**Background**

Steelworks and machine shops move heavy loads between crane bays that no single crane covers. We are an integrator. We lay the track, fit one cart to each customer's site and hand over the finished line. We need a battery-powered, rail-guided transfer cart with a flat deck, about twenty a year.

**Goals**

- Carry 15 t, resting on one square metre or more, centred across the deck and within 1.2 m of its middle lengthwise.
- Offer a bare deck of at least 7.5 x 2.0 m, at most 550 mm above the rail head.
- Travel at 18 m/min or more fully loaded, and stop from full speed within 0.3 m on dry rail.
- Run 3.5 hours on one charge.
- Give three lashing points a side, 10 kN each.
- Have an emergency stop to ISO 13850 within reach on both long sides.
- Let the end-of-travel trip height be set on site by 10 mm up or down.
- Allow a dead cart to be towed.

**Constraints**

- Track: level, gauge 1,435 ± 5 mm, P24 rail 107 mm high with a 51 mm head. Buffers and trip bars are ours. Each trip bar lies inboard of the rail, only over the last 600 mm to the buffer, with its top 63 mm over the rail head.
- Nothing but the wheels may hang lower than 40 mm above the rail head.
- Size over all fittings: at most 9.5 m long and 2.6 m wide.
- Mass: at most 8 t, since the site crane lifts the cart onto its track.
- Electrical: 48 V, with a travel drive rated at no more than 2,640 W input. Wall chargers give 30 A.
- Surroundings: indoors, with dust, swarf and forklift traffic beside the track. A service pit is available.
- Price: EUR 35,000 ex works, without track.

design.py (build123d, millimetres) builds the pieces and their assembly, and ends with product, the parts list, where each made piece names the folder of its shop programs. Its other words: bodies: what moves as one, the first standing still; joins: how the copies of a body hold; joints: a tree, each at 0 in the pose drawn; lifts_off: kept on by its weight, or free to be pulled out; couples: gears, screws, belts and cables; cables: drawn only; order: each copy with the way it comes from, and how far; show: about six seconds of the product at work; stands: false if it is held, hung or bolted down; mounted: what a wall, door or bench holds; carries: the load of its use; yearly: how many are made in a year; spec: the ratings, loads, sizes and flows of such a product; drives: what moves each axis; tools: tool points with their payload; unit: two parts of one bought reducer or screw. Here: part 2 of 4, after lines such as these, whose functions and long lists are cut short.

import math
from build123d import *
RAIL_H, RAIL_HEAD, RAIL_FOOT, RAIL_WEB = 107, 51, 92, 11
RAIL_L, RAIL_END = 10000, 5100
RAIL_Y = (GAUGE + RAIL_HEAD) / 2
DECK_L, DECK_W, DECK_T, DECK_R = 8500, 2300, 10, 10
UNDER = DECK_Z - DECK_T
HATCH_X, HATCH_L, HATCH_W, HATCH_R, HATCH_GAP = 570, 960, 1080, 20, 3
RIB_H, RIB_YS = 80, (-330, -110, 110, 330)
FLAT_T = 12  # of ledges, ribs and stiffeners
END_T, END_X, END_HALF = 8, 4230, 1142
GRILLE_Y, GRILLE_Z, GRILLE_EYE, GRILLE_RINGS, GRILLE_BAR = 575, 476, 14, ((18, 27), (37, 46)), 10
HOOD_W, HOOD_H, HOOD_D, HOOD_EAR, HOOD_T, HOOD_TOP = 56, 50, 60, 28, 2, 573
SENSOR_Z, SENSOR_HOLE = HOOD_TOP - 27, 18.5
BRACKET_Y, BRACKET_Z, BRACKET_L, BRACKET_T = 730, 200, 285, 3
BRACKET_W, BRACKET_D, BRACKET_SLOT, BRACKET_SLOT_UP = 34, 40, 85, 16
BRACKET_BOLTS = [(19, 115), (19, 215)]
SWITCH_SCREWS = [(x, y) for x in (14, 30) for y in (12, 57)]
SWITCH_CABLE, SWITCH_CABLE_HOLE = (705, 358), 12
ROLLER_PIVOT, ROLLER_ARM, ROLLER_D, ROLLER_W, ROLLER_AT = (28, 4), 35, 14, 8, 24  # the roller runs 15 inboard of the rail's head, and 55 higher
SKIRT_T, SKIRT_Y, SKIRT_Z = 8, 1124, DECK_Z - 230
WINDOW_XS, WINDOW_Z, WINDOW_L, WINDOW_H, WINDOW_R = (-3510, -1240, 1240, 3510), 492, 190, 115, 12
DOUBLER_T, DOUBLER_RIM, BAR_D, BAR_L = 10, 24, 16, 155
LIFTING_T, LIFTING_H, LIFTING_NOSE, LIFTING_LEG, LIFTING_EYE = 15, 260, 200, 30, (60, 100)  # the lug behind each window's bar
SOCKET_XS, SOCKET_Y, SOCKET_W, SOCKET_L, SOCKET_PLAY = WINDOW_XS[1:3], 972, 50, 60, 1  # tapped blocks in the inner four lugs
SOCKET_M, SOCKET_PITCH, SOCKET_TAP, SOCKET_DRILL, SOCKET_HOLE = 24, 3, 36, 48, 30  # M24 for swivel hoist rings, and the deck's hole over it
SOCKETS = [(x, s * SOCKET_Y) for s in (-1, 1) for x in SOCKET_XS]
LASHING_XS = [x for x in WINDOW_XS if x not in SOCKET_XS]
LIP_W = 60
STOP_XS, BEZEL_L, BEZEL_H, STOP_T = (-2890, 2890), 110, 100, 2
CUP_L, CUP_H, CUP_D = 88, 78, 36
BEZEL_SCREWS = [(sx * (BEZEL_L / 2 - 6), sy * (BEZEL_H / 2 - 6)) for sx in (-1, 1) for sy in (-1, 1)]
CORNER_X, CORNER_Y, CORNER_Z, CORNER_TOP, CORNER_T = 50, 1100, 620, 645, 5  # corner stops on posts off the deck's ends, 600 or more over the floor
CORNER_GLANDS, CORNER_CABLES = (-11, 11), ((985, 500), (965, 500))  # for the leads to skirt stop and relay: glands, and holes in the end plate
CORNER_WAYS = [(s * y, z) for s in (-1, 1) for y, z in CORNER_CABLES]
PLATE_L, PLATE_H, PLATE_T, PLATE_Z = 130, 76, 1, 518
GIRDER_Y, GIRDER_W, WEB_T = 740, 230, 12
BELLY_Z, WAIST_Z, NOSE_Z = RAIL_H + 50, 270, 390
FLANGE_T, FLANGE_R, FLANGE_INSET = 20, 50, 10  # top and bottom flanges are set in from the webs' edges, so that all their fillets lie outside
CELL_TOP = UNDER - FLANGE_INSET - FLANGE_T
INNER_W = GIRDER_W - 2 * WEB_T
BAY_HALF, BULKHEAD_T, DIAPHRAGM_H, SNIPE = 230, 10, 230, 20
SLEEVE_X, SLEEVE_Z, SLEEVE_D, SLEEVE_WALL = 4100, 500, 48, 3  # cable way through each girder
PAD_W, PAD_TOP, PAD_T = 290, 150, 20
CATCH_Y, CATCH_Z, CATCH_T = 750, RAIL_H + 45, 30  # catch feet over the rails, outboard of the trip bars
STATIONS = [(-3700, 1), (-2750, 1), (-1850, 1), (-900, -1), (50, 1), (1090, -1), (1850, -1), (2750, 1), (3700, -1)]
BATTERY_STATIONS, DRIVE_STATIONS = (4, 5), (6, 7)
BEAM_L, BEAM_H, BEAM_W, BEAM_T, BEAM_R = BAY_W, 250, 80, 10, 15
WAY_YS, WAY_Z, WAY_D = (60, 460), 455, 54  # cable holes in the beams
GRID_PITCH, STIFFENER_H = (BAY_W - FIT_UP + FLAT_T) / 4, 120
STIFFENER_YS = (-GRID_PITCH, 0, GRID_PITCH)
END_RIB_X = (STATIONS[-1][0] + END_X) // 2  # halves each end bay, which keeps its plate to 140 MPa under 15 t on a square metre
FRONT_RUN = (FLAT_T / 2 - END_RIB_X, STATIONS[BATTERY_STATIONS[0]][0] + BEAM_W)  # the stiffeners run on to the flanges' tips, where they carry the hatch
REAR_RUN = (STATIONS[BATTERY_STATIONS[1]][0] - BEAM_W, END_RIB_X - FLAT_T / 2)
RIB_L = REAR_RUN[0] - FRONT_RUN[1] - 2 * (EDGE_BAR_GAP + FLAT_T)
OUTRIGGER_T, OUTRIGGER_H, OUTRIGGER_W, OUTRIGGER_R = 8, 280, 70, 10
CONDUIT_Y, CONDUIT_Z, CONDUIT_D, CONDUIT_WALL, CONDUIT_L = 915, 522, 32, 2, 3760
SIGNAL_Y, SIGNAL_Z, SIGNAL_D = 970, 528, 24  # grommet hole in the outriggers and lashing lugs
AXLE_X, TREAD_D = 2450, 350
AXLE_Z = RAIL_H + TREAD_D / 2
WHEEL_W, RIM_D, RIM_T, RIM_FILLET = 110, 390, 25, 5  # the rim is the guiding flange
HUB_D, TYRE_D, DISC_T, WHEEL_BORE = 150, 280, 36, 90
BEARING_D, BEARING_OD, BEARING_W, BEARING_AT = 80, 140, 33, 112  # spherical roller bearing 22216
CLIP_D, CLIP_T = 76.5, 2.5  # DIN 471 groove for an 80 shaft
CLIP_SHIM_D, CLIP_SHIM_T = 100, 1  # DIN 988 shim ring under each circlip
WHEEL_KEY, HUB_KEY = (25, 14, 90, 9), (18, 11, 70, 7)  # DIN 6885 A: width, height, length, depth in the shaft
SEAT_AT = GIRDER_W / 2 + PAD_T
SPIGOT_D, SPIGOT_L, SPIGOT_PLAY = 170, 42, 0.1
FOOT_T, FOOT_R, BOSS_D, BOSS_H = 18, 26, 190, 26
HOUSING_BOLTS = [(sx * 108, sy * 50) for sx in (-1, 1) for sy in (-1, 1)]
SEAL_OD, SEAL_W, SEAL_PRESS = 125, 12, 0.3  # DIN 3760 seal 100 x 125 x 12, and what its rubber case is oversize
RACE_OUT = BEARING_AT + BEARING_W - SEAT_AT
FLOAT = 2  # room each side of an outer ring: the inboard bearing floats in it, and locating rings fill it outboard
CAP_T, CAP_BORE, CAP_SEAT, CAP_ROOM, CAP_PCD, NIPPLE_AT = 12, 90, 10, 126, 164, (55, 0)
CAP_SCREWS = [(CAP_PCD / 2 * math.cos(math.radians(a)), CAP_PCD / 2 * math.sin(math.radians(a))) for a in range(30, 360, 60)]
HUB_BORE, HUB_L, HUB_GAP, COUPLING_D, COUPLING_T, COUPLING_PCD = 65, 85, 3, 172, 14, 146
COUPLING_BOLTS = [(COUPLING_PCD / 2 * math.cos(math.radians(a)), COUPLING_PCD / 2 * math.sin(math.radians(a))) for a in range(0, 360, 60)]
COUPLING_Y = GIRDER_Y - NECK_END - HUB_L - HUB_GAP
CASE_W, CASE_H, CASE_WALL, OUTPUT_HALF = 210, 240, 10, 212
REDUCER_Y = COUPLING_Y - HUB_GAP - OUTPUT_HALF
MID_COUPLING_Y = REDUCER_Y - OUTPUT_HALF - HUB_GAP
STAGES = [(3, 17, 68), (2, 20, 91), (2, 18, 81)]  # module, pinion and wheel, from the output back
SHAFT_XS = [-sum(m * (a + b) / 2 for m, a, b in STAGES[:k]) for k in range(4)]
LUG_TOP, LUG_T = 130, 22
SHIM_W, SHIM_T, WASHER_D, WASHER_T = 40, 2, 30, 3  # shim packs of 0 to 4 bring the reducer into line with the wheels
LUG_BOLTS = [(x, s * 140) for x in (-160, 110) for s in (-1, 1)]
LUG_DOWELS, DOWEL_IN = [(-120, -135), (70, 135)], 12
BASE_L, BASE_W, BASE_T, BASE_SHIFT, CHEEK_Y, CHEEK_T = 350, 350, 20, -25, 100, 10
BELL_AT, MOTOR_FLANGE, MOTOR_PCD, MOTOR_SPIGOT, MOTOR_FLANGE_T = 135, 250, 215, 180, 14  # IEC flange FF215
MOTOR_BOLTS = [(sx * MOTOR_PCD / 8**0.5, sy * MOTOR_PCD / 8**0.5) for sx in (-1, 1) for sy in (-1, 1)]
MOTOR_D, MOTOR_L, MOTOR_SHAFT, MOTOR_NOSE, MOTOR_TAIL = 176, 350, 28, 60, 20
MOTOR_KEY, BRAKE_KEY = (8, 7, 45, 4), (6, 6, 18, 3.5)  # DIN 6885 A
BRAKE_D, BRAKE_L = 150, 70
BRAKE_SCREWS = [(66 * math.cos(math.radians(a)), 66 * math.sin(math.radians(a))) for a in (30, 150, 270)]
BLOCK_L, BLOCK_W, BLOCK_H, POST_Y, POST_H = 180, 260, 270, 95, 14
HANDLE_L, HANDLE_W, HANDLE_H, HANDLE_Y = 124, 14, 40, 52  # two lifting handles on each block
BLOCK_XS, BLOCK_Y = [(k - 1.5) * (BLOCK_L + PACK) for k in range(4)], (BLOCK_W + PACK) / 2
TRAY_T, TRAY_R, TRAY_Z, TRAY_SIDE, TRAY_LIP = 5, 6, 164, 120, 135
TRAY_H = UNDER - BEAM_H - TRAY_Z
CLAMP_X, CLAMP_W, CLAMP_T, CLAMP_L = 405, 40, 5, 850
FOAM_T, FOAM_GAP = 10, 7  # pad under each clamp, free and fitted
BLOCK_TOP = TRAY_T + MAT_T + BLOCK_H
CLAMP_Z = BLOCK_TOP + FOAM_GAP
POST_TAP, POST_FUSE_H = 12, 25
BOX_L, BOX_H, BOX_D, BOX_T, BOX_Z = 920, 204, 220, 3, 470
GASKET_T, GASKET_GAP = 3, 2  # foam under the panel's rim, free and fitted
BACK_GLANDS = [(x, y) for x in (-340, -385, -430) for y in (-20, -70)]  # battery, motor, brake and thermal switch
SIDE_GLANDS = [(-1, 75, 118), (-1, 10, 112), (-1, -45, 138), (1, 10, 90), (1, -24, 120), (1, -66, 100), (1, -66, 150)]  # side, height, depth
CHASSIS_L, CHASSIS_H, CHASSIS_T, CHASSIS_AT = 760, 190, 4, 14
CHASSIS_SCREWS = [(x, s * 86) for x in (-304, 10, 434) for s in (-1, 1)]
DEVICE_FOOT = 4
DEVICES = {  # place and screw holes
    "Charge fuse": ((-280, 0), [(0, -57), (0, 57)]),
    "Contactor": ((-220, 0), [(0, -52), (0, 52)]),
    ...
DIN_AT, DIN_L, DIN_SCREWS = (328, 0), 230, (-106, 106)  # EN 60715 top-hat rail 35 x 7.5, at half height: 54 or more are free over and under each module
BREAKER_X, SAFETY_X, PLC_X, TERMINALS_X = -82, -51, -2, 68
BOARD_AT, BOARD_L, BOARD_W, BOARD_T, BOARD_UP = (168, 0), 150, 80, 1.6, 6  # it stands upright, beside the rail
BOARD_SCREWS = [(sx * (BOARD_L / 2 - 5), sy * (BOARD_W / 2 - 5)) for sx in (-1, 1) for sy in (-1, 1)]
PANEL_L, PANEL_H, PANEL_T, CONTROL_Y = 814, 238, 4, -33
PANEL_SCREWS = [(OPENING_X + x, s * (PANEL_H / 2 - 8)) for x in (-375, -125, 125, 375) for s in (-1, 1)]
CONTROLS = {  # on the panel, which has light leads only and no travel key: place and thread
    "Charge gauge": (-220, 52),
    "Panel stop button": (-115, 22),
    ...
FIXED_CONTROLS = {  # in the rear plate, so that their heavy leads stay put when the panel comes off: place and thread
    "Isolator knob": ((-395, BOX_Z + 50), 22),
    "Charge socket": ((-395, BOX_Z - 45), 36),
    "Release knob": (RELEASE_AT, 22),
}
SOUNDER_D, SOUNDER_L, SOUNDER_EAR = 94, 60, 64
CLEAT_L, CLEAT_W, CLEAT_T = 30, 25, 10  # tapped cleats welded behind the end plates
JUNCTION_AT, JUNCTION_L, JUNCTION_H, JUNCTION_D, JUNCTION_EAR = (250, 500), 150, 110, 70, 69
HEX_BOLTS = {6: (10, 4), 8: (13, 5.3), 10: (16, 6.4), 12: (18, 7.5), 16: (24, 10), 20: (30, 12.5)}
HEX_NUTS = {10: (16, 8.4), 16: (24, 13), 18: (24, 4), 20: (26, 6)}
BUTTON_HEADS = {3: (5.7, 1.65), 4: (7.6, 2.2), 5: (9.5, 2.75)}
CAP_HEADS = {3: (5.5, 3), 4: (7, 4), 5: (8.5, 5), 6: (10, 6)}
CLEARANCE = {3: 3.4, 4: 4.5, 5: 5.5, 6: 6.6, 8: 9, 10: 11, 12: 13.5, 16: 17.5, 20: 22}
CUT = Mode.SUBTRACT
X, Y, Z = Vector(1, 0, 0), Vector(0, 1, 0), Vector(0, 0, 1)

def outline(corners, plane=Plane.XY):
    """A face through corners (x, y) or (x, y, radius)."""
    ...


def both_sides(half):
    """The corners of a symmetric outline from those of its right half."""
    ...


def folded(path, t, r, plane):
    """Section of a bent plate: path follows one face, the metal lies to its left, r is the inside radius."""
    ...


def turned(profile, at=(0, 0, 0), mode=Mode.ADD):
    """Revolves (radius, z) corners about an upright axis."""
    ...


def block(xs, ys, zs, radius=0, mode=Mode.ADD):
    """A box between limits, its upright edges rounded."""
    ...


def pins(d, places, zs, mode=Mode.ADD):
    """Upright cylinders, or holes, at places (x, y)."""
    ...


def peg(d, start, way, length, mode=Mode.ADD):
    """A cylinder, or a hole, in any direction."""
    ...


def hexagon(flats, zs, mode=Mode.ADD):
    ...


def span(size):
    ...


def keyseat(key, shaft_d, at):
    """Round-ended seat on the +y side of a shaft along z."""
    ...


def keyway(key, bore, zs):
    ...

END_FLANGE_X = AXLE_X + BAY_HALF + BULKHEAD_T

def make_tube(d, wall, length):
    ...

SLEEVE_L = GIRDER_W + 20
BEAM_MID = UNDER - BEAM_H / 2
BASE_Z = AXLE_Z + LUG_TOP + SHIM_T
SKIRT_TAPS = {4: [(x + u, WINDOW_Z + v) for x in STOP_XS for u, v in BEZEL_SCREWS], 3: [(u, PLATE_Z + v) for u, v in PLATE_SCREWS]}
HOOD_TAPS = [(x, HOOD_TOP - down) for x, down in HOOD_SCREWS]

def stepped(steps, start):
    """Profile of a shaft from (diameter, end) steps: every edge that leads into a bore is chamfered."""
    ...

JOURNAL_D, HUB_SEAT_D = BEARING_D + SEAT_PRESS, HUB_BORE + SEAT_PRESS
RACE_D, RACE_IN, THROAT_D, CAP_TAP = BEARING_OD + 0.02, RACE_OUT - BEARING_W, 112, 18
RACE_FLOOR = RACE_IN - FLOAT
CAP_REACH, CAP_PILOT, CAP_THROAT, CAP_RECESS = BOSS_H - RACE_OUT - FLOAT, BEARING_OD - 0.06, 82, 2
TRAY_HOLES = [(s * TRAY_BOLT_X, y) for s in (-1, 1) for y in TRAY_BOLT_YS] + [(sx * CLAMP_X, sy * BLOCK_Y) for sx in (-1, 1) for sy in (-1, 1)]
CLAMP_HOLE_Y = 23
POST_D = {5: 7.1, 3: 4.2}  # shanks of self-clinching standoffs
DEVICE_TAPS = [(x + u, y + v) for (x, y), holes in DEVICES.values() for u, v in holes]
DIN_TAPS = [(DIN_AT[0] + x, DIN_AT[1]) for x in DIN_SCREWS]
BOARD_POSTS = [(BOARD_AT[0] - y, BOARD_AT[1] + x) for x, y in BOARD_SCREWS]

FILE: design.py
# ---------------------------------------------------------------- bought: track and running gear

def make_rail():  # the floor's clips and anchors belong to the works
    half = [(RAIL_FOOT / 2, 0), (RAIL_FOOT / 2, 8, 3), (RAIL_WEB / 2, 18, 8), (RAIL_WEB / 2, 75, 8), (RAIL_HEAD / 2, 81, 2), (RAIL_HEAD / 2, RAIL_H, 10)]
    with BuildPart() as rail:
        extrude(outline(both_sides(half), Plane.YZ), RAIL_L / 2, both=True)
    return rail.part


def make_ring(profile):
    with BuildPart() as ring:
        turned(profile)
    return ring.part


def make_bearing_inner():  # inner ring with its two rows of rollers
    r, w = BEARING_D / 2, BEARING_W
    row = [(47, 0), (47.5, 2), (49, 2), (61.4, 2.5), (63.4, 14.5), (51, 15), (51, w / 2)]
    return make_ring([(r, 1), (r + 1, 0), *row[:-1], *[(x, w - z) for x, z in reversed(row[:-1])], (r + 1, w), (r, w - 1)])


def make_bearing_outer():
    r, w = BEARING_OD / 2, BEARING_W
    return make_ring([(61.1, 0), (r - 1, 0), (r, 1), (r, w - 1), (r - 1, w), (61.1, w), (63.5, w - 14.5), (63.5, 14.5)])


def make_locating_ring():  # the pair is picked from widths of 1 to 3 that add up to 4, which sets the wheel to gauge
    return make_tube(CAP_PILOT, (CAP_PILOT - CAP_ROOM) / 2, FLOAT)


def make_shim_ring():  # picked from 0.5 to 1.5 thick, to take up what the stack leaves under its circlip
    return make_tube(CLIP_SHIM_D, (CLIP_SHIM_D - BEARING_D - 0.2) / 2, CLIP_SHIM_T)


def make_lip_seal(bore, outside, width):  # its steel case and garter spring aren't drawn
    r, big = bore / 2, (outside + SEAL_PRESS) / 2
    return make_ring([(r + 2, 0), (big, 0), (big, width), (big - 2.5, width), (big - 2.5, 2.5), (r + 3.5, 2.5), (r + 3.5, width - 2),
                      (r + 1, width - 2), (r, width - 4), (r + 2, 3)])


def make_end_cover():
    r = (CAP_BORE + SEAL_PRESS) / 2
    return make_ring([(0, 0), (r, 0), (r, CAP_SEAT), (r - 3, CAP_SEAT), (r - 3, 2.5), (0, 2.5)])


def make_circlip():
    with BuildPart() as clip:
        with BuildSketch():
            with Locations((0, -1.2)):
                Circle(CLIP_D / 2 + 6)
            with Locations((-6, CLIP_D / 2 + 4), (6, CLIP_D / 2 + 4)):
                Circle(4.5)
                Circle(1.5, mode=CUT)
            Circle(CLIP_D / 2, mode=CUT)
            Rectangle(4, CLIP_D, align=(Align.CENTER, Align.MIN), mode=CUT)
        extrude(amount=CLIP_T)
    return clip.part


def make_grease_nipple():  # angled, so that a gun reaches it beside a coupling
    with BuildPart() as nipple:
        pins(6, [(0, 0)], (-6.5, 0))
        hexagon(9, (0, 13))
        peg(4.6, (0, 0, 8.5), X, 11)
        peg(6.5, (10, 0, 8.5), X, 4)
    return nipple.part


def make_key(key):
    with BuildPart() as part:
        with BuildSketch():
            SlotOverall(key[2], key[0], rotation=90)
        extrude(amount=key[1])
    return part.part


def coupling_hub(outside):
    """The flange's face is z = 0; outside: the corners from its back to the hub's end."""
    bore, end = HUB_BORE / 2, HUB_GAP + HUB_L
    turned([(50, 0), (COUPLING_D / 2, 0), (COUPLING_D / 2, COUPLING_T), *outside, (47, end - 1), (46, end), (bore + 1, end), (bore, end - 1), (bore, HUB_GAP), (50, HUB_GAP)])
    keyway(HUB_KEY, HUB_BORE, (0, end))
    pins(10.2, COUPLING_BOLTS, (0, COUPLING_T), CUT)


def make_coupling_half():  # crowned hub in its toothed sleeve: one hinge
    with BuildPart() as half:
        coupling_hub([(58, COUPLING_T), (58, 52), (54, 56), (47, 56)])
    return half.part


def make_rigid_half():  # hub and flange in one; it centres the sleeve that is bolted to it
    with BuildPart() as half:
        coupling_hub([(47, COUPLING_T, 6)])
    return half.part


# ---------------------------------------------------------------- bought: reducer, motor and brake; z runs along the shafts toward the motor, y is up

JOURNALS, COVERS = (70, 40, 30, 45), (140, 100, 84, 96)
GEAR_LANES, CASE_ROOM = [(-85, -15), (-5, 40), (50, 85)], 180


def make_reducer_case():
    half, wall, tail = CASE_W / 2, CASE_WALL, SHAFT_XS[-1] - 70
    with BuildPart() as case:
        block((tail, CASE_H / 2), span(CASE_H), span(CASE_W), 45)
        for x in (-270, -190, -64):
            for side in (-1, 1):
                block((x - 4, x + 4), (-CASE_H / 2, -62), sorted((side * half, side * (half + 10))))
        for x, z in LUG_BOLTS:
            reach = 60 if x < 0 else -60
            block(sorted((x - reach * 0.4, x + reach)), (LUG_TOP - LUG_T, LUG_TOP), sorted((0, z * 1.17)))
        for x, cover in zip(SHAFT_XS, COVERS):
            pins(cover, [(x, 0)], span(CASE_W + 24))
        turned([(0, half), (62, half), (MOTOR_FLANGE / 2 - 20, BELL_AT - 16), (MOTOR_FLANGE / 2, BELL_AT - 16), (MOTOR_FLANGE / 2, BELL_AT),
                (MOTOR_SPIGOT / 2, BELL_AT), (MOTOR_SPIGOT / 2, BELL_AT - 6), (0, BELL_AT - 6)], (SHAFT_XS[-1], 0, 0))
        peg(22, (-300, CASE_H / 2, -40), Y, 22)  # breather
        peg(24, (tail, -60, 0), -X, 10)  # drain plug
        peg(34, (tail, -10, -40), -X, 8)  # oil sight glass
        block((tail + wall, CASE_H / 2 - wall), span(CASE_H - 2 * wall), span(CASE_ROOM), 35, CUT)
        for k, (x, d) in enumerate(zip(SHAFT_XS, JOURNALS)):
            pins(d + 0.1, [(x, 0)], (-half - 12 * (k == 0), half + (BELL_AT - half) * (k in (0, 3))), CUT)
        pins(12, [(SHAFT_XS[-1] + x, y) for x, y in MOTOR_BOLTS], (BELL_AT - 18, BELL_AT), CUT)
        for x, z in LUG_BOLTS:
            peg(CLEARANCE[16], (x, LUG_TOP, z), -Y, LUG_T, CUT)
        for x, z in LUG_DOWELS:
            peg(10.02, (x, LUG_TOP, -z), -Y, DOWEL_IN + 1, CUT)
    return case.part


def gear_blank(stage, teeth):
    """A gear of that stage, drawn to its pitch circle"""
    pins(STAGES[stage][0] * teeth - 0.4, [(0, 0)], GEAR_LANES[stage])


def make_reducer_output():
    seat = OUTPUT_HALF - HUB_L
    with BuildPart() as shaft:
        turned(stepped([(HUB_SEAT_D, -seat), (JOURNALS[0], seat), (HUB_SEAT_D, OUTPUT_HALF)], -OUTPUT_HALF))
        gear_blank(0, STAGES[0][2])
        pins(84, [(0, 0)], (0.2 - CASE_ROOM / 2, GEAR_LANES[0][0]))
        pins(71, [(0, 0)], (GEAR_LANES[0][1], CASE_ROOM / 2 - 0.2))
        for side in (-1, 1):
            keyseat(HUB_KEY, HUB_BORE, side * (OUTPUT_HALF - HUB_L / 2))
    return shaft.part


def make_reducer_layshaft(k):  # carries the pinion of one stage and the wheel of the stage before it
    with BuildPart() as shaft:
        pins(JOURNALS[k], [(0, 0)], span(CASE_W - 0.4))
        gear_blank(k - 1, STAGES[k - 1][1])
        gear_blank(k, STAGES[k][2])
    return shaft.part


def make_reducer_input():  # pinion shaft, bored for the motor's shaft
    mouth, lane = BELL_AT - 8, GEAR_LANES[2]
    with BuildPart() as shaft:
        pins(JOURNALS[3], [(0, 0)], (0.2 - CASE_W / 2, lane[0] - 2))
        pins(30, [(0, 0)], (lane[0] - 2, lane[1] + 2))
        for side in (-1, 1):
            pins(52, [(0, 0)], sorted((side * (CASE_ROOM / 2 - 3), side * (CASE_ROOM / 2 - 0.2))))
        gear_blank(2, STAGES[2][1])
        pins(JOURNALS[3], [(0, 0)], (lane[1] + 2, mouth))
        pins(MOTOR_SHAFT + 0.02, [(0, 0)], (BELL_AT - MOTOR_NOSE - 2, mouth), CUT)
        keyway(MOTOR_KEY, MOTOR_SHAFT, (BELL_AT - MOTOR_NOSE, mouth))
    return shaft.part


BRUSH_AT, COMMUTATOR_D, ARMATURE_D = 290, 80, 116
MOTOR_GLANDS = [(55, MOTOR_D / 2 + 22, z) for z in (170, 205, 240)]  # thermal switch and armature


def make_motor_case():
    """Flange, yoke with four magnet poles, end shields, brush holders and terminal box; z = 0 is the flange's face"""
    r = MOTOR_D / 2
    with BuildPart() as case:
        turned([(0, -4), (MOTOR_SPIGOT / 2 - 1, -4), (MOTOR_SPIGOT / 2 - 0.03, -3), (MOTOR_SPIGOT / 2 - 0.03, 0), (MOTOR_FLANGE / 2, 0),
                (MOTOR_FLANGE / 2, MOTOR_FLANGE_T), (r, MOTOR_FLANGE_T), (r, 35), (r - 2, 35), (r - 2, 255), (r, 255), (r, MOTOR_L - 6), (r - 6, MOTOR_L), (0, MOTOR_L)])
        block(span(80), (r - 14, r + 44), (148, 262))
        for gland in MOTOR_GLANDS:
            peg(24, gland, -X, 15)
        pins(MOTOR_D - 24, [(0, 0)], (22, MOTOR_L - 22), CUT)
        pins(30.1, [(0, 0)], (-4, MOTOR_L), CUT)
        with BuildSketch(Plane.XY.offset(65)):
            Circle(r - 11)
            Circle(ARMATURE_D / 2 + 1, mode=CUT)
            Rectangle(MOTOR_D, 28, mode=CUT)
            Rectangle(28, MOTOR_D, mode=CUT)
        extrude(amount=150)
        with PolarLocations(0, 4, 45):
            with Locations((COMMUTATOR_D / 2 + 25, 0, BRUSH_AT)):
                Box(40, 18, 32)
            with Locations((r, 0, BRUSH_AT)):
                Box(8, 34, 46)
            with Locations((COMMUTATOR_D / 2 + 12.5, 0, BRUSH_AT)):
                Box(25, 12, 25, mode=CUT)
        pins(14.5, MOTOR_BOLTS, (0, MOTOR_FLANGE_T), CUT)
        pins(6, BRAKE_SCREWS, (MOTOR_L - 16, MOTOR_L), CUT)
    return case.part


def make_motor_brush():
    with BuildPart() as brush:
        with Locations((COMMUTATOR_D / 2 + 12.55, 0, 0)):
            Box(24.9, 12, 25)
    return brush.part


MOTOR_KEY_AT, BRAKE_KEY_AT = 3 - MOTOR_NOSE + MOTOR_KEY[2] / 2, MOTOR_L + 18


def make_motor_armature():  # shaft, winding heads, slotted core and commutator
    core = ARMATURE_D / 2
    with BuildPart() as armature:
        turned([(0, -MOTOR_NOSE), (MOTOR_SHAFT / 2 - 1, -MOTOR_NOSE), (MOTOR_SHAFT / 2, 1 - MOTOR_NOSE), (MOTOR_SHAFT / 2, -6), (15, -6), (15, 22.2),
                (19, 22.2), (19, 35), (core - 6, 35, 10), (core - 6, 65), (core, 65), (core, 215), (core - 6, 215), (core - 6, 250, 10), (COMMUTATOR_D / 2, 255),
                (COMMUTATOR_D / 2, 315), (19, 315), (19, MOTOR_L - 22.2), (15, MOTOR_L - 22.2), (15, MOTOR_L + 7), (MOTOR_TAIL / 2, MOTOR_L + 7),
                (MOTOR_TAIL / 2, MOTOR_L + 33), (MOTOR_TAIL / 2 - 1, MOTOR_L + 34), (0, MOTOR_L + 34)])
        with PolarLocations(core, 16):
            with Locations((0, 0, 140)):
                Box(8, 4, 150, mode=CUT)
        keyseat(MOTOR_KEY, MOTOR_SHAFT, MOTOR_KEY_AT)
        keyseat(BRAKE_KEY, MOTOR_TAIL, BRAKE_KEY_AT)
    return armature.part


BRAKE_LEAD, LEVER_R, LEVER_AT = (BRAKE_D / 2 + 10, 0, 52), 158, 42


def make_brake_body():
    """Friction flange, dust ring, magnet with its coil pocket, and release lever with its wire and the arm that the sheath bears on; z = 0 lies on the motor"""
    r = BRAKE_D / 2
    with BuildPart() as body:
        turned([(22, 0), (r, 0), (r, BRAKE_L - 3), (r - 3, BRAKE_L), (24, BRAKE_L), (24, 30), (60, 30), (60, 8), (22, 8)])
        turned([(36, 30), (52, 30), (52, 56), (36, 56)], mode=CUT)
        block(span(20), (r - 4, r + 12), (34, 50))
        peg(10, (0, r + 10, LEVER_AT), Y, LEVER_R - r)
        block(span(24), (r - 4, LEVER_R + 12), (0, 8), 3)
        pins(3, [(0, LEVER_R)], (8, LEVER_AT))
        pins(12, [(0, LEVER_R)], (-15, 0))
        peg(14, BRAKE_LEAD, -X, 12)
        pins(CLEARANCE[6], BRAKE_SCREWS, (0, BRAKE_L), CUT)
    return body.part


MONITOR_Y = 111
MONITOR_GLAND = (38, MONITOR_Y, 16)


def make_release_switch():  # on the brake's arm; the lever presses its plunger, and opens both contacts, before it lifts the pressure plate
    with BuildPart() as switch:
        block((-12, MONITOR_GLAND[0] - 8), [MONITOR_Y + y for y in span(30)], (8, 24), 2)
        pins(6, [(0, MONITOR_Y)], (24, LEVER_AT - 5.5))
        peg(12, MONITOR_GLAND, -X, 8)
    return switch.part


def make_brake_coil():
    return make_ring([(36, 31), (52, 31), (52, 56), (36, 56)])


def make_brake_plate():
    return make_ring([(24, 20.4), (59.8, 20.4), (59.8, 30), (24, 30)])


def make_brake_disc():  # toothed hub and friction disc
    with BuildPart() as disc:
        turned([(MOTOR_TAIL / 2, 7), (20, 7), (20, 11), (40, 11), (40, 8.2), (57, 8.2), (57, 20.2), (40, 20.2), (40, 17), (20, 17), (20, 29), (MOTOR_TAIL / 2, 29)])
        keyway(BRAKE_KEY, MOTOR_TAIL, (7, 29))
    return disc.part


# ---------------------------------------------------------------- bought: electrics

POSTS = [(0, -POST_Y), (0, POST_Y)]  # plus and minus


def make_battery():
    with BuildPart() as battery:
        block(span(BLOCK_L - 4), span(BLOCK_W - 4), (0, BLOCK_H), 6)
        for zs in ((0, BLOCK_H - 60), (BLOCK_H - 25, BLOCK_H)):
            block(span(BLOCK_L), span(BLOCK_W), zs, 8)
        pins(22, POSTS, (BLOCK_H, BLOCK_H + POST_H))
        pins(8, POSTS, (BLOCK_H + POST_H - POST_TAP, BLOCK_H + POST_H), CUT)
        pins(20, [(55, -100), (55, 100), (-55, 100)], (BLOCK_H, BLOCK_H + 3))
        grip = [(HANDLE_L / 2 - 12, BLOCK_H + HANDLE_H - 12, 6), (HANDLE_L / 2 - 12, BLOCK_H), (HANDLE_L / 2, BLOCK_H), (HANDLE_L / 2, BLOCK_H + HANDLE_H, 16)]
        for side in (-1, 1):
            extrude(outline(grip + [(-c[0], *c[1:]) for c in reversed(grip)], Plane.XZ.offset(side * HANDLE_Y)), HANDLE_W / 2, both=True)
    return battery.part


def make_main_fuse():  # stands on the battery's plus post, so that it guards the whole lead
    with BuildPart() as fuse:
        pins(8, [(0, 0)], (2 - POST_TAP, 0))
        block(span(22), span(22), (0, POST_FUSE_H - 8), 3)
        hexagon(13, (POST_FUSE_H - 8, POST_FUSE_H))
    return fuse.part


def device_foot(name, length, width):
    block(span(length), span(width), (0, DEVICE_FOOT), 4)
    pins(CLEARANCE[4], DEVICES[name][1], (0, DEVICE_FOOT), CUT)


FUSE_POSTS, FUSE_TOP = [(0, 31), (0, -31)], 42
CONTACTOR_POSTS, CONTACTOR_TOP, COIL_TAB = [(0, -24), (0, 24)], 78, (0, 0)
CONTROLLER_POSTS, CONTROLLER_TOP, CONTROLLER_PLUG = [(x, 40) for x in (-45, -15, 15, 45)], 70, (20, -45)
CONVERTER_PLUGS, CONVERTER_TOP = [(-25, -18), (25, 18)], 44
RECEIVER_PLUG, RECEIVER_COAX, RECEIVER_TOP = (20, 0), (-25, -22), 54


def make_charge_fuse():
    with BuildPart() as fuse:
        device_foot("Charge fuse", 36, 130)
        block(span(32), span(96), (DEVICE_FOOT, 22), 4)
        block(span(22), span(36), (22, 32), 2)
        pins(16, FUSE_POSTS, (22, FUSE_TOP))
    return fuse.part


def make_contactor():
    with BuildPart() as contactor:
        device_foot("Contactor", 56, 120)
        pins(50, [(0, 0)], (DEVICE_FOOT, 40))
        block(span(46), span(80), (40, 64), 6)
        pins(16, CONTACTOR_POSTS, (64, CONTACTOR_TOP))
        pins(10, [COIL_TAB], (64, CONTACTOR_TOP))
    return contactor.part


def make_motor_controller():
    with BuildPart() as controller:
        device_foot("Motor controller", 174, 146)
        block(span(136), span(140), (DEVICE_FOOT, 55), 8)
        for y in range(-20, 21, 10):
            block(span(140), (y - 2, y + 2), (47, 55), mode=CUT)
        pins(18, CONTROLLER_POSTS, (55, CONTROLLER_TOP))
        block([CONTROLLER_PLUG[0] + x for x in span(36)], [CONTROLLER_PLUG[1] + y for y in span(14)], (55, CONTROLLER_TOP), 2)
    return controller.part


def make_converter():
    with BuildPart() as converter:
        device_foot("Converter", 110, 64)
        block(span(82), span(64), (DEVICE_FOOT, 34), 3)
        for y in (-6, 0, 6):
            block(span(90), (y - 1.5, y + 1.5), (28, 34), mode=CUT)
        for x, y in CONVERTER_PLUGS:
            block((x - 10, x + 10), (y - 6, y + 6), (34, CONVERTER_TOP))
    return converter.part


def make_radio_receiver():
    with BuildPart() as receiver:
        device_foot("Radio receiver", 110, 76)
        block(span(82), span(76), (DEVICE_FOOT, 44), 8)
        pins(16, [RECEIVER_PLUG], (44, RECEIVER_TOP))
        pins(9, [RECEIVER_COAX], (44, RECEIVER_TOP))
    return receiver.part


def make_din_rail():
    with BuildPart() as rail:
        extrude(folded(both_sides([(13.5, 0), (13.5, 6.5), (17.5, 6.5)]), 1, 0.5, Plane.YZ), DIN_L / 2, both=True)
        pins(CLEARANCE[4], [(x, 0) for x in DIN_SCREWS], (0, 1), CUT)
    return rail.part


def make_din_device(width, height, shoulder, nose):
    """A module that clips over the rail's lips; leads go in at its top and bottom, and their screws are on the shoulders"""
    half = [(17.5, 7.5), (17.5, 6.5), (15.5, 6.5), (15.5, 3), (height / 2, 3), (height / 2, shoulder), (height / 4, shoulder), (height / 4, nose, 2)]
    with BuildPart() as device:
        extrude(outline(both_sides(half), Plane.YZ), width / 2, both=True)
    return device.part


BREAKER, SAFETY, PLC, TERMINALS = (36, 80, 55, 74), (22.5, 90, 60, 84), (72, 88, 44, 60), (66, 56, 40, 46)  # width, height, shoulder, nose


def make_operator(thread, head, reach):
    """A panel device: its head stands on z = 0 and its threaded barrel points to -z."""
    with BuildPart() as operator:
        turned([(0, -reach), (thread / 2 - 0.5, -reach), (thread / 2, 0.5 - reach), (thread / 2, 0), *head])
    return operator.part


BARREL_L, LONG_BARREL, BLOCK_D, RELEASE_L, STOP_GLAND = 14, 20, 46, 60, 14


def make_stop_button():
    return make_operator(22, [(15, 0), (15, 8), (11, 8), (11, 16), (20, 16), (20, 24, 3), (12, 28, 20), (0, 28)], BARREL_L)


def make_start_button():
    return make_operator(22, [(15, 0), (15, 9), (12, 11), (11, 11), (11, 13), (0, 13)], BARREL_L)


def make_knob(d, high, grip, barrel=BARREL_L):  # a round body with a finger grip or key
    with BuildPart() as knob:
        add(make_operator(22, [(d / 2, 0), (d / 2, high - 2), (d / 2 - 2, high), (0, high)], barrel))
        block(span(grip), span(d - 6), (high, high + 16), grip / 3)
    return knob.part


def make_pendant_socket():
    return make_operator(22, [(15, 0), (15, 4), (11, 4), (11, 16), (9, 16), (9, 5), (0, 5)], 30)


def make_aerial():  # outside the steel box
    return make_operator(22, [(24, 0), (24, 8), (20, 16, 6), (0, 16)], 22)


def make_charge_socket():
    return make_operator(36, [(26, 0), (26, 5), (22, 5), (22, 22), (24, 22), (24, 30, 3), (0, 30)], 40)


def make_charge_gauge():
    return make_operator(52, [(29, 0), (29, 4), (27, 6), (24, 6), (24, 4), (0, 4)], 40)


def make_contact_block(length=30, width=40, depth=BLOCK_D):
    """Screws onto an operator's barrel from behind the panel; z = 0 bears on the panel"""
    with BuildPart() as contacts:
        pins(30, [(0, 0)], (0, 14))
        block(span(length), span(width), (14, depth), 3)
        pins(22, [(0, 0)], (0, 14), CUT)
    return contacts.part


def make_mode_contact():  # three elements side by side: one for each stop channel, and one for the PLC
    with BuildPart() as contacts:
        add(make_contact_block(45))
        for side in (-1, 1):
            block([side * 7.5 + x for x in span(1)], span(40), (18, BLOCK_D), mode=CUT)
    return contacts.part


def make_stop_contact():  # in a sealed case with a cable gland, for it stands in the open behind the skirt
    with BuildPart() as contacts:
        add(make_contact_block(40, 44))
        pins(15, [(0, 0)], (BLOCK_D, BLOCK_D + STOP_GLAND))
    return contacts.part


def make_corner_contact():  # with a second gland, for the lead of the skirt stop beside it
    with BuildPart() as contacts:
        add(make_contact_block(40, 44))
        pins(15, [(0, y) for y in CORNER_GLANDS], (BLOCK_D, BLOCK_D + STOP_GLAND))
    return contacts.part


ISOLATOR_D, ISOLATOR_POST = 50, 22


def make_isolator():
    with BuildPart() as isolator:
        add(make_contact_block(72, 60, ISOLATOR_D - 10))
        pins(16, [(s * ISOLATOR_POST, 0) for s in (-1, 1)], (ISOLATOR_D - 10, ISOLATOR_D))
    return isolator.part


def make_ring_nut(thread):
    with BuildPart() as nut:
        hexagon(thread + 10, (0, 8))
        pins(thread, [(0, 0)], (0, 8), CUT)
    return nut.part


SENSOR_L, SENSOR_TAIL = 50, 26


def make_obstacle_sensor():
    with BuildPart() as sensor:
        block(span(32), (-22, 20), (0, SENSOR_L), 3)
        pins(18, [(0, 0)], (-SENSOR_TAIL, 0))
    return sensor.part


def make_sensor_window():
    with BuildPart() as window:
        block(span(22), (-19, -1), (SENSOR_L, SENSOR_L + 2), 4)
    return window.part


SWITCH_T, SWITCH_TOP, SWITCH_LEAD_X, SWITCH_TAP, ROLLER_SHAFT = 16, 64, 30, 12, 8


def make_limit_switch():
    """x away from the end plate, y up; z = 0 lies on the bracket."""
    with BuildPart() as switch:
        block((4, BRACKET_D - 2), (-6, SWITCH_TOP), (0, SWITCH_T), 3)
        pins(14, [ROLLER_PIVOT], (SWITCH_T, SWITCH_T + 4))
        pins(ROLLER_SHAFT, [ROLLER_PIVOT], (SWITCH_T - 2, SWITCH_T + 4), CUT)
        peg(10, (SWITCH_LEAD_X, SWITCH_TOP, SWITCH_T / 2), Y, 4)
        pins(4, SWITCH_SCREWS, (0, SWITCH_TAP), CUT)
    return switch.part


def make_limit_lever():
    x, y = ROLLER_PIVOT
    with BuildPart() as lever:
        with BuildSketch(Plane.XY.offset(ROLLER_AT - 3)):
            with Locations((x, y - ROLLER_ARM / 2)):
                SlotCenterToCenter(ROLLER_ARM, 10, rotation=90)
        extrude(amount=3)
        pins(ROLLER_SHAFT, [ROLLER_PIVOT], (SWITCH_T - 2, ROLLER_AT))
        pins(ROLLER_D, [(x, y - ROLLER_ARM)], (ROLLER_AT, ROLLER_AT + ROLLER_W))
    return lever.part


def make_sounder():  # its horn faces the grille
    r = SOUNDER_D / 2
    with BuildPart() as sounder:
        with BuildSketch(Plane.XY.offset(CLEAT_T)):
            SlotOverall(2 * SOUNDER_EAR + 24, 24, rotation=90)
        extrude(amount=DEVICE_FOOT)
        turned([(0, 0), (r, 0), (r, 30), (28, 44), (28, SOUNDER_L), (0, SOUNDER_L)])
        turned([(0, 8), (12, 8), (14, 32), (r - 4, 22), (r - 1.5, 0), (0, 0)], mode=CUT)
        pins(CLEARANCE[6], [(0, s * SOUNDER_EAR) for s in (-1, 1)], (CLEAT_T, CLEAT_T + DEVICE_FOOT), CUT)
    return sounder.part


JUNCTION_GLANDS = [(side, y) for side in (-1, 1) for y in (-36, -12, 12, 36) if (side, y) != (1, -36)]
JUNCTION_NOSE = JUNCTION_L / 2 + 16


def make_junction_box():  # with lid, terminals and glands
    with BuildPart() as box:
        block(span(30), span(2 * JUNCTION_EAR + 22), (0, DEVICE_FOOT), 6)
        block(span(JUNCTION_L), span(JUNCTION_H), (0, JUNCTION_D - 14), 8)
        block(span(JUNCTION_L + 3), span(JUNCTION_H + 3), (JUNCTION_D - 14, JUNCTION_D), 9)
        for side, y in JUNCTION_GLANDS:
            peg(18, (side * JUNCTION_NOSE, y, 32), X * -side, 16)
        pins(CLEARANCE[6], [(0, s * JUNCTION_EAR) for s in (-1, 1)], (0, DEVICE_FOOT), CUT)
    return box.part


def make_gland():  # drawn open, and without its sealing washer; it closes on cables of 5 to 10
    with BuildPart() as gland:
        turned([(5.25, -10), (10, -10), (10, 20), (7, 25), (5.25, 25)])
        hexagon(24, (0, 4))
        hexagon(24, (8, 18))
        pins(10.5, [(0, 0)], (-10, 25), CUT)
    return gland.part


def make_bush(tube_d, wall):  # pushed into a tube's cut end, z = 0 on that end
    bore, seat = tube_d / 2 - wall - 3, tube_d / 2 - wall + SEAL_PRESS / 2
    return make_ring([(bore, -12), (seat - 1, -12), (seat, -10), (seat, 0), (tube_d / 2, 0), (tube_d / 2, 3), (bore + 1, 3), (bore, 2)])


def make_grommet(hole, plate, bore):
    r, lip = hole / 2, hole / 2 + (hole - bore) / 5
    return make_ring([(bore / 2, -2), (lip, -2), (lip, 0), (r, 0), (r, plate), (lip, plate), (lip, plate + 2), (bore / 2, plate + 2)])


# ---------------------------------------------------------------- bought: fasteners

def shank(d, length):
    turned([(0, 0), (d / 2, 0), (d / 2, 0.1 * d - length), (0.4 * d, -length), (0, -length)])


def make_hex_bolt(d, length):
    with BuildPart() as bolt:
        hexagon(HEX_BOLTS[d][0], (0, HEX_BOLTS[d][1]))
        shank(d, length)
    return bolt.part


def make_cap_screw(d, length):
    head, high = CAP_HEADS[d]
    with BuildPart() as screw:
        pins(head, [(0, 0)], (0, high))
        hexagon(0.8 * d, (0.45 * high, high), CUT)
        shank(d, length)
    return screw.part


def make_button_screw(d, length):
    head, high = BUTTON_HEADS[d]
    with BuildPart() as screw:
        turned([(0, 0), (head / 2, 0), (head / 2, 0.15 * high), (0.45 * head, 0.45 * high), (0.25 * head, high), (0, high)])
        hexagon(0.6 * d, (0.35 * high, high), CUT)
        shank(d, length)
    return screw.part


def make_nut(d):
    with BuildPart() as nut:
        hexagon(HEX_NUTS[d][0], (0, HEX_NUTS[d][1]))
        pins(d, [(0, 0)], (0, HEX_NUTS[d][1]), CUT)
    return nut.part


def make_dome_nut():  # M16, closed, so that the lifting hole lets nothing through to the battery
    with BuildPart() as nut:
        add(make_nut(16))
        turned([(8, HEX_NUTS[16][1]), (11.5, HEX_NUTS[16][1]), (11.5, 28, 9), (0, 28), (0, 21), (8, 21)])
    return nut.part


def make_lock_nut():  # M10 with a nylon insert
    with BuildPart() as nut:
        add(make_nut(10))
        turned([(5, HEX_NUTS[10][1]), (7.5, HEX_NUTS[10][1]), (7.5, 10.4), (6.4, 11.4), (5, 11.4)])
    return nut.part


PLUG_L = 16


def make_socket_plug():  # keeps a lifting socket clean; its slotted head lies 0.5 under the deck's top
    high = DECK_T - 0.5
    with BuildPart() as plug:
        pins(SOCKET_HOLE - 1.5, [(0, 0)], (0, high))
        block(span(3), span(SOCKET_HOLE), (high - 4, high), mode=CUT)
        shank(SOCKET_M, PLUG_L)
    return plug.part


def make_reducer_shim():
    with BuildPart() as shim:
        block(span(SHIM_W), span(SHIM_W), (0, SHIM_T), 3)
        pins(CLEARANCE[16], [(0, 0)], (0, SHIM_T), CUT)
        block(span(CLEARANCE[16]), (0, SHIM_W), (0, SHIM_T), mode=CUT)
    return shim.part


def make_pin(d, length):
    return make_ring([(0, 0), (d / 2, 0), (d / 2, length - 0.1 * d), (0.4 * d, length), (0, length)])


def make_standoff(d, length):  # self-clinching; its flush head isn't drawn
    return make_tube(POST_D[d], (POST_D[d] - d) / 2, length)


# ---------------------------------------------------------------- places

def facing(origin, way):
    """A place with z along a level direction and y up."""
    return Location(Plane(origin, Z.cross(way), way))


def at(frame, places, z=0, flip=False):
    """Places (x, y) in a frame, at its height z; flipped ones point the other way."""
    return [frame * Pos(x, y, z) * Rot(0, 180 * flip, 0) for x, y in places]


def keyed(frame, key, shaft_d, z):
    return frame * Location(Plane((0, shaft_d / 2 - key[3], z), X, Y))


SIDES, MIDDLE, ABOUT = (-1, 1), [(0, 0)], Rot(0, 180, 0)
FRONT, REAR = ENDS = [facing((s * END_X, 0, 0), X * s) for s in SIDES]
SKIRTS = [facing((0, s * SKIRT_Y, 0), Y * s) for s in SIDES]
WINDOWS = [facing((x, s * SKIRT_Y, WINDOW_Z), Y * s) for s in SIDES for x in WINDOW_XS]
STOPS = [skirt * Pos(x, WINDOW_Z, SKIRT_T) for skirt in SKIRTS for x in STOP_XS]
WHEELS = [facing((end * AXLE_X, s * GIRDER_Y, AXLE_Z), Y * s) for end in SIDES for s in SIDES]
IDLE, DRIVEN = WHEELS[:2], WHEELS[2:]
SEATS = [wheel * way * Pos(0, 0, SEAT_AT) for wheel in WHEELS for way in (Location(), ABOUT)]
CAPS = [seat * Pos(0, 0, BOSS_H) for seat in SEATS]
THROUGH_CAPS = (5, 7)
REDUCER = facing((AXLE_X, REDUCER_Y, AXLE_Z), -Y)
MOTOR = REDUCER * Pos(SHAFT_XS[-1], 0, BELL_AT)

BRAKE = MOTOR * Pos(0, 0, MOTOR_L)
LINE_SHAFT = facing((AXLE_X, (MID_COUPLING_Y - COUPLING_Y) / 2, AXLE_Z), -Y)
COUPLINGS = [facing((AXLE_X, y, AXLE_Z), Y * s) for y, s in ((-COUPLING_Y, 1), (MID_COUPLING_Y, -1), (COUPLING_Y, -1))]
# The transmission shaft floats on two hinges, 420 apart: a flexible half at each of its ends, bolted to a rigid half on wheel shaft and reducer. At half a degree they take 3.6 of offset.
HALVES, RIGID = [coupling * way for coupling in COUPLINGS for way in (ABOUT, Location())], (0, 2)
BASE = Pos(AXLE_X, REDUCER_Y, BASE_Z)
BEAMS = [facing((x, 0, BEAM_MID), X * way) for x, way in STATIONS]
OUTRIGGER_XS = [x + way * BEAM_T / 2 for x, way in STATIONS]
OUTRIGGERS = [facing((x - s * OUTRIGGER_T / 2, s * (GIRDER_Y + GIRDER_W / 2), 0), X * s) for s in SIDES for x in OUTRIGGER_XS]
DIAPHRAGM_XS = sorted([*(x for x in OUTRIGGER_XS if abs(abs(x) - AXLE_X) > 2 * BAY_HALF), *WINDOW_XS])
GRID_XS = [(STATIONS[k][0] + STATIONS[k + 1][0]) / 2 for k in range(len(STATIONS) - 1) if k not in (BATTERY_STATIONS[0], DRIVE_STATIONS[0])]
BULKHEAD_XS = [end * AXLE_X + s * (BAY_HALF + BULKHEAD_T / 2) for end in SIDES for s in SIDES]
TRAY = Pos(HATCH_X, 0, TRAY_Z)
CLAMP_BOLTS = TRAY_HOLES[-4:]
BOX = facing((END_X - BOX_D, 0, BOX_Z), X)
CHASSIS = BOX * Pos(0, 0, CHASSIS_AT + CHASSIS_T)
DIN = CHASSIS * Pos(*DIN_AT)
BOARD = CHASSIS * Pos(*BOARD_AT, BOARD_UP) * Rot(0, 0, 90)
PANEL = REAR * Pos(0, BOX_Z, END_T + GASKET_GAP)
BUTTONS = ("Panel stop button", "Key switch", "Start button", "Mode selector", "Speed knob")
GLANDS = at(BOX, BACK_GLANDS, 0, True) + [BOX * Location(Plane((s * BOX_L / 2, y, z), Y, X * s)) for s, y, z in SIDE_GLANDS]
SOUNDERS = [end * Pos(s * GRILLE_Y, GRILLE_Z) * ABOUT for end in ENDS for s in SIDES]
JUNCTION = FRONT * Pos(*JUNCTION_AT, -CLEAT_T) * ABOUT
SENSOR_WALLS = [(FRONT, END_T), (REAR * Pos(0, 0, END_T + GASKET_GAP), PANEL_T)]
SENSORS = [wall * Pos(0, SENSOR_Z, t) for wall, t in SENSOR_WALLS]
BRACKETS = [end * Pos(BRACKET_Y, BRACKET_Z, END_T) for end in ENDS]
SWITCHES = [bracket * Rot(0, -90, 0) for bracket in BRACKETS]
CLEATS = at(JUNCTION, [(0, s * JUNCTION_EAR) for s in SIDES], -CLEAT_T) + [sounder * Pos(0, s * SOUNDER_EAR) for sounder in SOUNDERS for s in SIDES]
CABLE_WAYS = [(k, WAY_YS[0]) for k in range(BATTERY_STATIONS[1], len(STATIONS))] + [(k, WAY_YS[1]) for k in range(DRIVE_STATIONS[1], len(STATIONS))]
CABLE_WAYS += [(k, -y) for k, y in enumerate(WAY_YS, DRIVE_STATIONS[1])]  # for the Bowden cable and the release switch's lead


def lugs(xs):
    return [facing((x - s * LIFTING_T / 2, s * (GIRDER_Y + GIRDER_W / 2), 0), X * s) for s in SIDES for x in xs]


def control(name, behind=False):
    if name in FIXED_CONTROLS:
        return at(REAR, [FIXED_CONTROLS[name][0]], 0 if behind else END_T, behind)
    return at(PANEL, [(CONTROLS[name][0], CONTROL_Y)], 0 if behind else PANEL_T, behind)


PLACES = {
    "Rail": [Pos(RAIL_END - RAIL_L / 2, s * RAIL_Y, 0) for s in SIDES],
    "Deck": [Pos(0, 0, UNDER)],
    "Hatch": [Pos(HATCH_X, 0, UNDER)],
    "Hatch rib": [Pos(HATCH_X, y, UNDER - RIB_H) for y in RIB_YS],
    "Hatch edge bar": [Pos(HATCH_X + s * (RIB_L + FLAT_T) / 2, 0, UNDER - RIB_H) * Rot(0, 0, 90) for s in SIDES],
    "Hatch nut": [Pos(HATCH_X, 0, UNDER) * ABOUT],
    "Hatch ledge": [Pos(HATCH_X, s * HATCH_W / 2, UNDER - FLAT_T) for s in SIDES],
    "Front stiffener": [Pos(sum(FRONT_RUN) / 2, y, UNDER - STIFFENER_H) for y in STIFFENER_YS],
    "Rear stiffener": [Pos(sum(REAR_RUN) / 2, y, UNDER - STIFFENER_H) for y in STIFFENER_YS],
    "Grid rib": [Pos(x, (k - 1.5) * GRID_PITCH, UNDER - STIFFENER_H) * Rot(0, 0, 90) for x in GRID_XS for k in range(4)],
    "End rib": [Pos(end * END_RIB_X, 0, UNDER - STIFFENER_H) * Rot(0, 0, 90) for end in SIDES],
    "Web": [facing((0, s * GIRDER_Y + w * INNER_W / 2, 0), Y * w) for s in SIDES for w in (s, -s)],
    "Top flange": [Pos(0, s * GIRDER_Y, CELL_TOP) for s in SIDES],
    "Mid flange": [Pos(0, s * GIRDER_Y, WAIST_Z + FLANGE_INSET) for s in SIDES],
    "End flange": [Pos(end * END_FLANGE_X, s * GIRDER_Y, BELLY_Z + FLANGE_INSET) * Rot(0, 0, 90 - 90 * end) for s in SIDES for end in SIDES],
    "Catch foot": [Pos(end * END_FLANGE_X, s * CATCH_Y, BELLY_Z + FLANGE_INSET) * Rot(0, 0, 90 - 90 * end) for s in SIDES for end in SIDES],
    "Diaphragm": [facing((x - BULKHEAD_T / 2, s * GIRDER_Y, CELL_TOP), X) for s in SIDES for x in DIAPHRAGM_XS],
    "Bulkhead": [facing((x - BULKHEAD_T / 2, s * GIRDER_Y, CELL_TOP), X) for s in SIDES for x in BULKHEAD_XS],
    "Wheel pad": [seat * Pos(0, 0, -PAD_T) for seat in SEATS],
    "Cable sleeve": [facing((end * SLEEVE_X, s * GIRDER_Y - SLEEVE_L / 2, SLEEVE_Z), Y) for s in SIDES for end in SIDES],
    "Cross beam": [beam for k, beam in enumerate(BEAMS) if k not in BATTERY_STATIONS],
    "Battery beam": [BEAMS[k] for k in BATTERY_STATIONS],
    "Outrigger": OUTRIGGERS,
    "Lashing lug": lugs(LASHING_XS),
    "Lifting lug": lugs(SOCKET_XS),
    "Lifting socket": [Pos(x, y, UNDER) for x, y in SOCKETS],
    "Socket plug": [Pos(x, y, UNDER) for x, y in SOCKETS],
    "Conduit": [facing((0, -CONDUIT_Y, CONDUIT_Z), X * end) for end in SIDES],
    "Base cheek": [facing((AXLE_X, REDUCER_Y + s * CHEEK_Y + CHEEK_T / 2, 0), -Y) for s in SIDES],
    "Drive base": [BASE],
    "Skirt": SKIRTS,
    "Skirt lip": [Pos(end * END_X / 2, s * (SKIRT_Y - LIP_W / 2), SKIRT_Z) for s in SIDES for end in SIDES],
    "Window doubler": [window * Pos(0, 0, -DOUBLER_T) for window in WINDOWS],
    "Lashing bar": [window * Pos(0, 0, -DOUBLER_T - BAR_D / 2) * Rot(90, 0, 0) for window in WINDOWS],
    "Front plate": [FRONT],
    "Rear plate": [REAR],
    "Cleat": CLEATS,
    "Cleat screw": [cleat * Pos(0, 0, CLEAT_T + DEVICE_FOOT) for cleat in CLEATS],
    "Rating plate": [skirt * Pos(0, PLATE_Z, SKIRT_T) for skirt in SKIRTS],
    "Rating plate screw": [p for skirt in SKIRTS for p in at(skirt, SKIRT_TAPS[3], SKIRT_T + PLATE_T)],
    "Stop bezel": STOPS,
    "Stop cup": [stop * Pos(0, 0, -CUP_D) for stop in STOPS],
    "Stop button": [stop * Pos(0, 0, STOP_T - CUP_D) for stop in STOPS],
    "Stop contact": [stop * Pos(0, 0, -CUP_D) * ABOUT for stop in STOPS],
    "Bezel screw": [p for stop in STOPS for p in at(stop, BEZEL_SCREWS, STOP_T)],
    "Tow eye": [facing((end * END_X, -end * (GIRDER_Y + (GIRDER_W - WEB_T) / 2), 0), Y * -end) for end in SIDES],
    "Stop post": [facing((end * END_X, s * CORNER_Y, 0), Y * -end) for end in SIDES for s in SIDES],
    "Corner button": [facing((end * (END_X + CORNER_X), s * (CORNER_Y + CORNER_T / 2), CORNER_Z), Y * s) for end in SIDES for s in SIDES],
    "Corner contact": [facing((end * (END_X + CORNER_X), s * (CORNER_Y - CORNER_T / 2), CORNER_Z), Y * -s) for end in SIDES for s in SIDES],
    "Sensor hood": [wall * Pos(0, HOOD_TOP, t) * Rot(90, 0, 0) for wall, t in SENSOR_WALLS],
    "Hood screw": [p for wall, t in SENSOR_WALLS for p in at(wall, HOOD_TAPS, t + HOOD_T)],
    "Obstacle sensor": SENSORS,
    "Sensor window": SENSORS,
    "Sensor nut": [wall * Pos(0, SENSOR_Z) * ABOUT for wall, _ in SENSOR_WALLS],
    "Switch bracket": BRACKETS,
    "Bracket bolt": [p for bracket in BRACKETS for p in at(bracket, BRACKET_BOLTS, BRACKET_T)],
    "Limit switch": SWITCHES,
    "Limit lever": SWITCHES,
    "Switch screw": [p for switch in SWITCHES for p in at(switch, SWITCH_SCREWS, -BRACKET_T, True)],
    "Switch grommet": [end * Pos(*way) for end in ENDS for way in (SWITCH_CABLE, *CORNER_WAYS)],
    "Sounder": SOUNDERS,
    "Junction box": [JUNCTION],
    "Sleeve bush": [facing((end * SLEEVE_X, s * GIRDER_Y + w * SLEEVE_L / 2, SLEEVE_Z), Y * w) for s in SIDES for end in SIDES for w in SIDES],
    "Conduit bush": [facing((end * CONDUIT_L, -CONDUIT_Y, CONDUIT_Z), X * end) for end in SIDES],
    "Beam grommet": [BEAMS[k] * Pos(-y * STATIONS[k][1], WAY_Z - BEAM_MID) for k, y in CABLE_WAYS],
    "Outrigger grommet": [facing((x - OUTRIGGER_T / 2, s * SIGNAL_Y, SIGNAL_Z), X) for s in SIDES for x in (OUTRIGGER_XS[0], OUTRIGGER_XS[-1])],
    "Lug grommet": [facing((x - LIFTING_T / 2, s * SIGNAL_Y, SIGNAL_Z), X) for s in SIDES for x in LASHING_XS],
    "Wheel": WHEELS,
    "Idle shaft": IDLE,
    "Driven shaft": DRIVEN,
    "Wheel key": [keyed(wheel, WHEEL_KEY, WHEEL_BORE, 0) for wheel in DRIVEN],
    "Spacer": [wheel * Pos(0, 0, WHEEL_W / 2) for wheel in WHEELS],
    "Bearing housing": SEATS,
    "Housing bolt": [p for seat in SEATS for p in at(seat, HOUSING_BOLTS, FOOT_T)],
    "Housing seal": [seat * Pos(0, 0, -SPIGOT_L) for seat in SEATS],
    "Bearing inner ring": [seat * Pos(0, 0, RACE_IN) for seat in SEATS],
    "Bearing outer ring": [seat * Pos(0, 0, RACE_IN) for seat in SEATS],
    "Locating ring": [seat * Pos(0, 0, z) for seat in SEATS[::2] for z in (RACE_FLOOR, RACE_OUT)],
    "Shim ring": [seat * Pos(0, 0, RACE_OUT) for seat in SEATS],
    "Circlip": [seat * Pos(0, 0, RACE_OUT + CLIP_SHIM_T) for seat in SEATS],
    "Bearing cap": CAPS,
    "Cap screw": [p for cap in CAPS for p in at(cap, CAP_SCREWS, CAP_T)],
    "Grease nipple": [cap * Pos(*NIPPLE_AT, CAP_T) for cap in CAPS],
    "End cover": [cap * Pos(0, 0, CAP_T) * ABOUT for k, cap in enumerate(CAPS) if k not in THROUGH_CAPS],
    "Cap seal": [CAPS[k] * Pos(0, 0, CAP_T) * ABOUT for k in THROUGH_CAPS],
    "Transmission shaft": [LINE_SHAFT],
    "Coupling half": [half for k, half in enumerate(HALVES) if k not in RIGID],
    "Rigid half": [HALVES[k] for k in RIGID],
    "Coupling key": [keyed(coupling, HUB_KEY, HUB_BORE, s * (HUB_GAP + HUB_L / 2)) for coupling in COUPLINGS for s in SIDES],
    "Coupling bolt": [p for coupling in COUPLINGS for p in at(coupling, COUPLING_BOLTS, COUPLING_T)],
    "Coupling nut": [p for coupling in COUPLINGS for p in at(coupling, COUPLING_BOLTS, -COUPLING_T, True)],
    "Reducer case": [REDUCER],
    "Reducer output shaft": [REDUCER],
    "Reducer third shaft": [REDUCER * Pos(SHAFT_XS[1], 0)],
    "Reducer second shaft": [REDUCER * Pos(SHAFT_XS[2], 0)],
    "Reducer input shaft": [REDUCER * Pos(SHAFT_XS[3], 0)],
    "Reducer shim": at(BASE, LUG_BOLTS, -SHIM_T),
    "Reducer washer": at(BASE, LUG_BOLTS, -SHIM_T - LUG_T, True),
    "Reducer bolt": at(BASE, LUG_BOLTS, -SHIM_T - LUG_T - WASHER_T, True),
    "Reducer dowel": at(BASE, LUG_DOWELS, DOWEL_IN, True),
    "Motor case": [MOTOR],
    "Motor armature": [MOTOR],
    "Motor brush": [MOTOR * Pos(0, 0, BRUSH_AT) * Rot(0, 0, 45 + 90 * k) for k in range(4)],
    "Motor key": [keyed(MOTOR, MOTOR_KEY, MOTOR_SHAFT, MOTOR_KEY_AT)],
    "Motor bolt": at(MOTOR, MOTOR_BOLTS, MOTOR_FLANGE_T),
    "Brake body": [BRAKE],
    "Release switch": [BRAKE],
    "Brake coil": [BRAKE],
    "Brake pressure plate": [BRAKE],
    "Brake disc": [BRAKE],
    "Brake key": [keyed(MOTOR, BRAKE_KEY, MOTOR_TAIL, BRAKE_KEY_AT)],
    "Brake screw": at(BRAKE, BRAKE_SCREWS, BRAKE_L),
    "Battery tray": [TRAY],
    "Tray bolt": at(TRAY, TRAY_HOLES[:-4], TRAY_H - TRAY_T, True),
    "Battery mat": [TRAY * Pos(0, 0, TRAY_T)],
    "Battery": [TRAY * Pos(x, s * BLOCK_Y, BLOCK_TOP - BLOCK_H) * Rot(0, 0, 180 * (k % 2)) for s in SIDES for k, x in enumerate(BLOCK_XS)],
    "Battery clamp": [TRAY * Pos(0, s * BLOCK_Y - CLAMP_HOLE_Y, CLAMP_Z) for s in SIDES],
    "Clamp pad": [TRAY * Pos(0, s * BLOCK_Y - CLAMP_HOLE_Y + CLAMP_W / 2, CLAMP_Z - FOAM_T) for s in SIDES],
    "Main fuse": [TRAY * Pos(BLOCK_XS[-1], POST_Y - BLOCK_Y, BLOCK_TOP + POST_H)],
    "Clamp pillar": at(TRAY, CLAMP_BOLTS, TRAY_H),
    "Clamp bolt": at(TRAY, CLAMP_BOLTS, CLAMP_Z + CLAMP_T),
    "Clamp nut": at(TRAY, CLAMP_BOLTS, TRAY_H - TRAY_T, True),
    "Control box": [BOX],
    "Box wall": [BOX * Pos(0, s * (BOX_H - BOX_T) / 2 + BOX_T / 2) * Rot(90, 0, 0) for s in SIDES],
    "Box standoff": at(BOX, CHASSIS_SCREWS),
    "Gland": GLANDS,
    "Gland nut": [gland * Pos(0, 0, -BOX_T) * ABOUT for gland in GLANDS],
    "Mounting plate": [BOX * Pos(0, 0, CHASSIS_AT)],
    "Mounting plate screw": at(CHASSIS, CHASSIS_SCREWS),
    **{name: at(CHASSIS, [place]) for name, (place, _) in DEVICES.items()},
    "Device screw": at(CHASSIS, DEVICE_TAPS, DEVICE_FOOT) + at(CHASSIS, DIN_TAPS, 1),
    "DIN rail": [DIN],
    "Breaker": [DIN * Pos(BREAKER_X, 0)],
    "Safety relay": [DIN * Pos(SAFETY_X, 0)],
    "PLC": [DIN * Pos(PLC_X, 0)],
    "Terminal block": [DIN * Pos(TERMINALS_X, 0)],
    "Board standoff": at(CHASSIS, BOARD_POSTS, -CHASSIS_T),
    "Relay board": [BOARD],
    "Board screw": at(BOARD, BOARD_SCREWS, BOARD_T),
    "Control panel": [PANEL],
    "Panel gasket": [PANEL * Pos(0, 0, -GASKET_T)],
    "Panel screw": at(PANEL, PANEL_SCREWS, PANEL_T),
    **{name: control(name) for name in (*CONTROLS, *FIXED_CONTROLS)},
    "Panel contact": [p for name in BUTTONS if name != "Mode selector" for p in control(name, True)],
    "Mode contact": control("Mode selector", True),
    "Isolator": control("Isolator knob", True),
    "Charge socket nut": control("Charge socket", True),
    "Gauge nut": control("Charge gauge", True),
    "Pendant socket nut": control("Pendant socket", True),
    "Aerial nut": control("Aerial", True),
    "Release knob nut": control("Release knob", True),
}
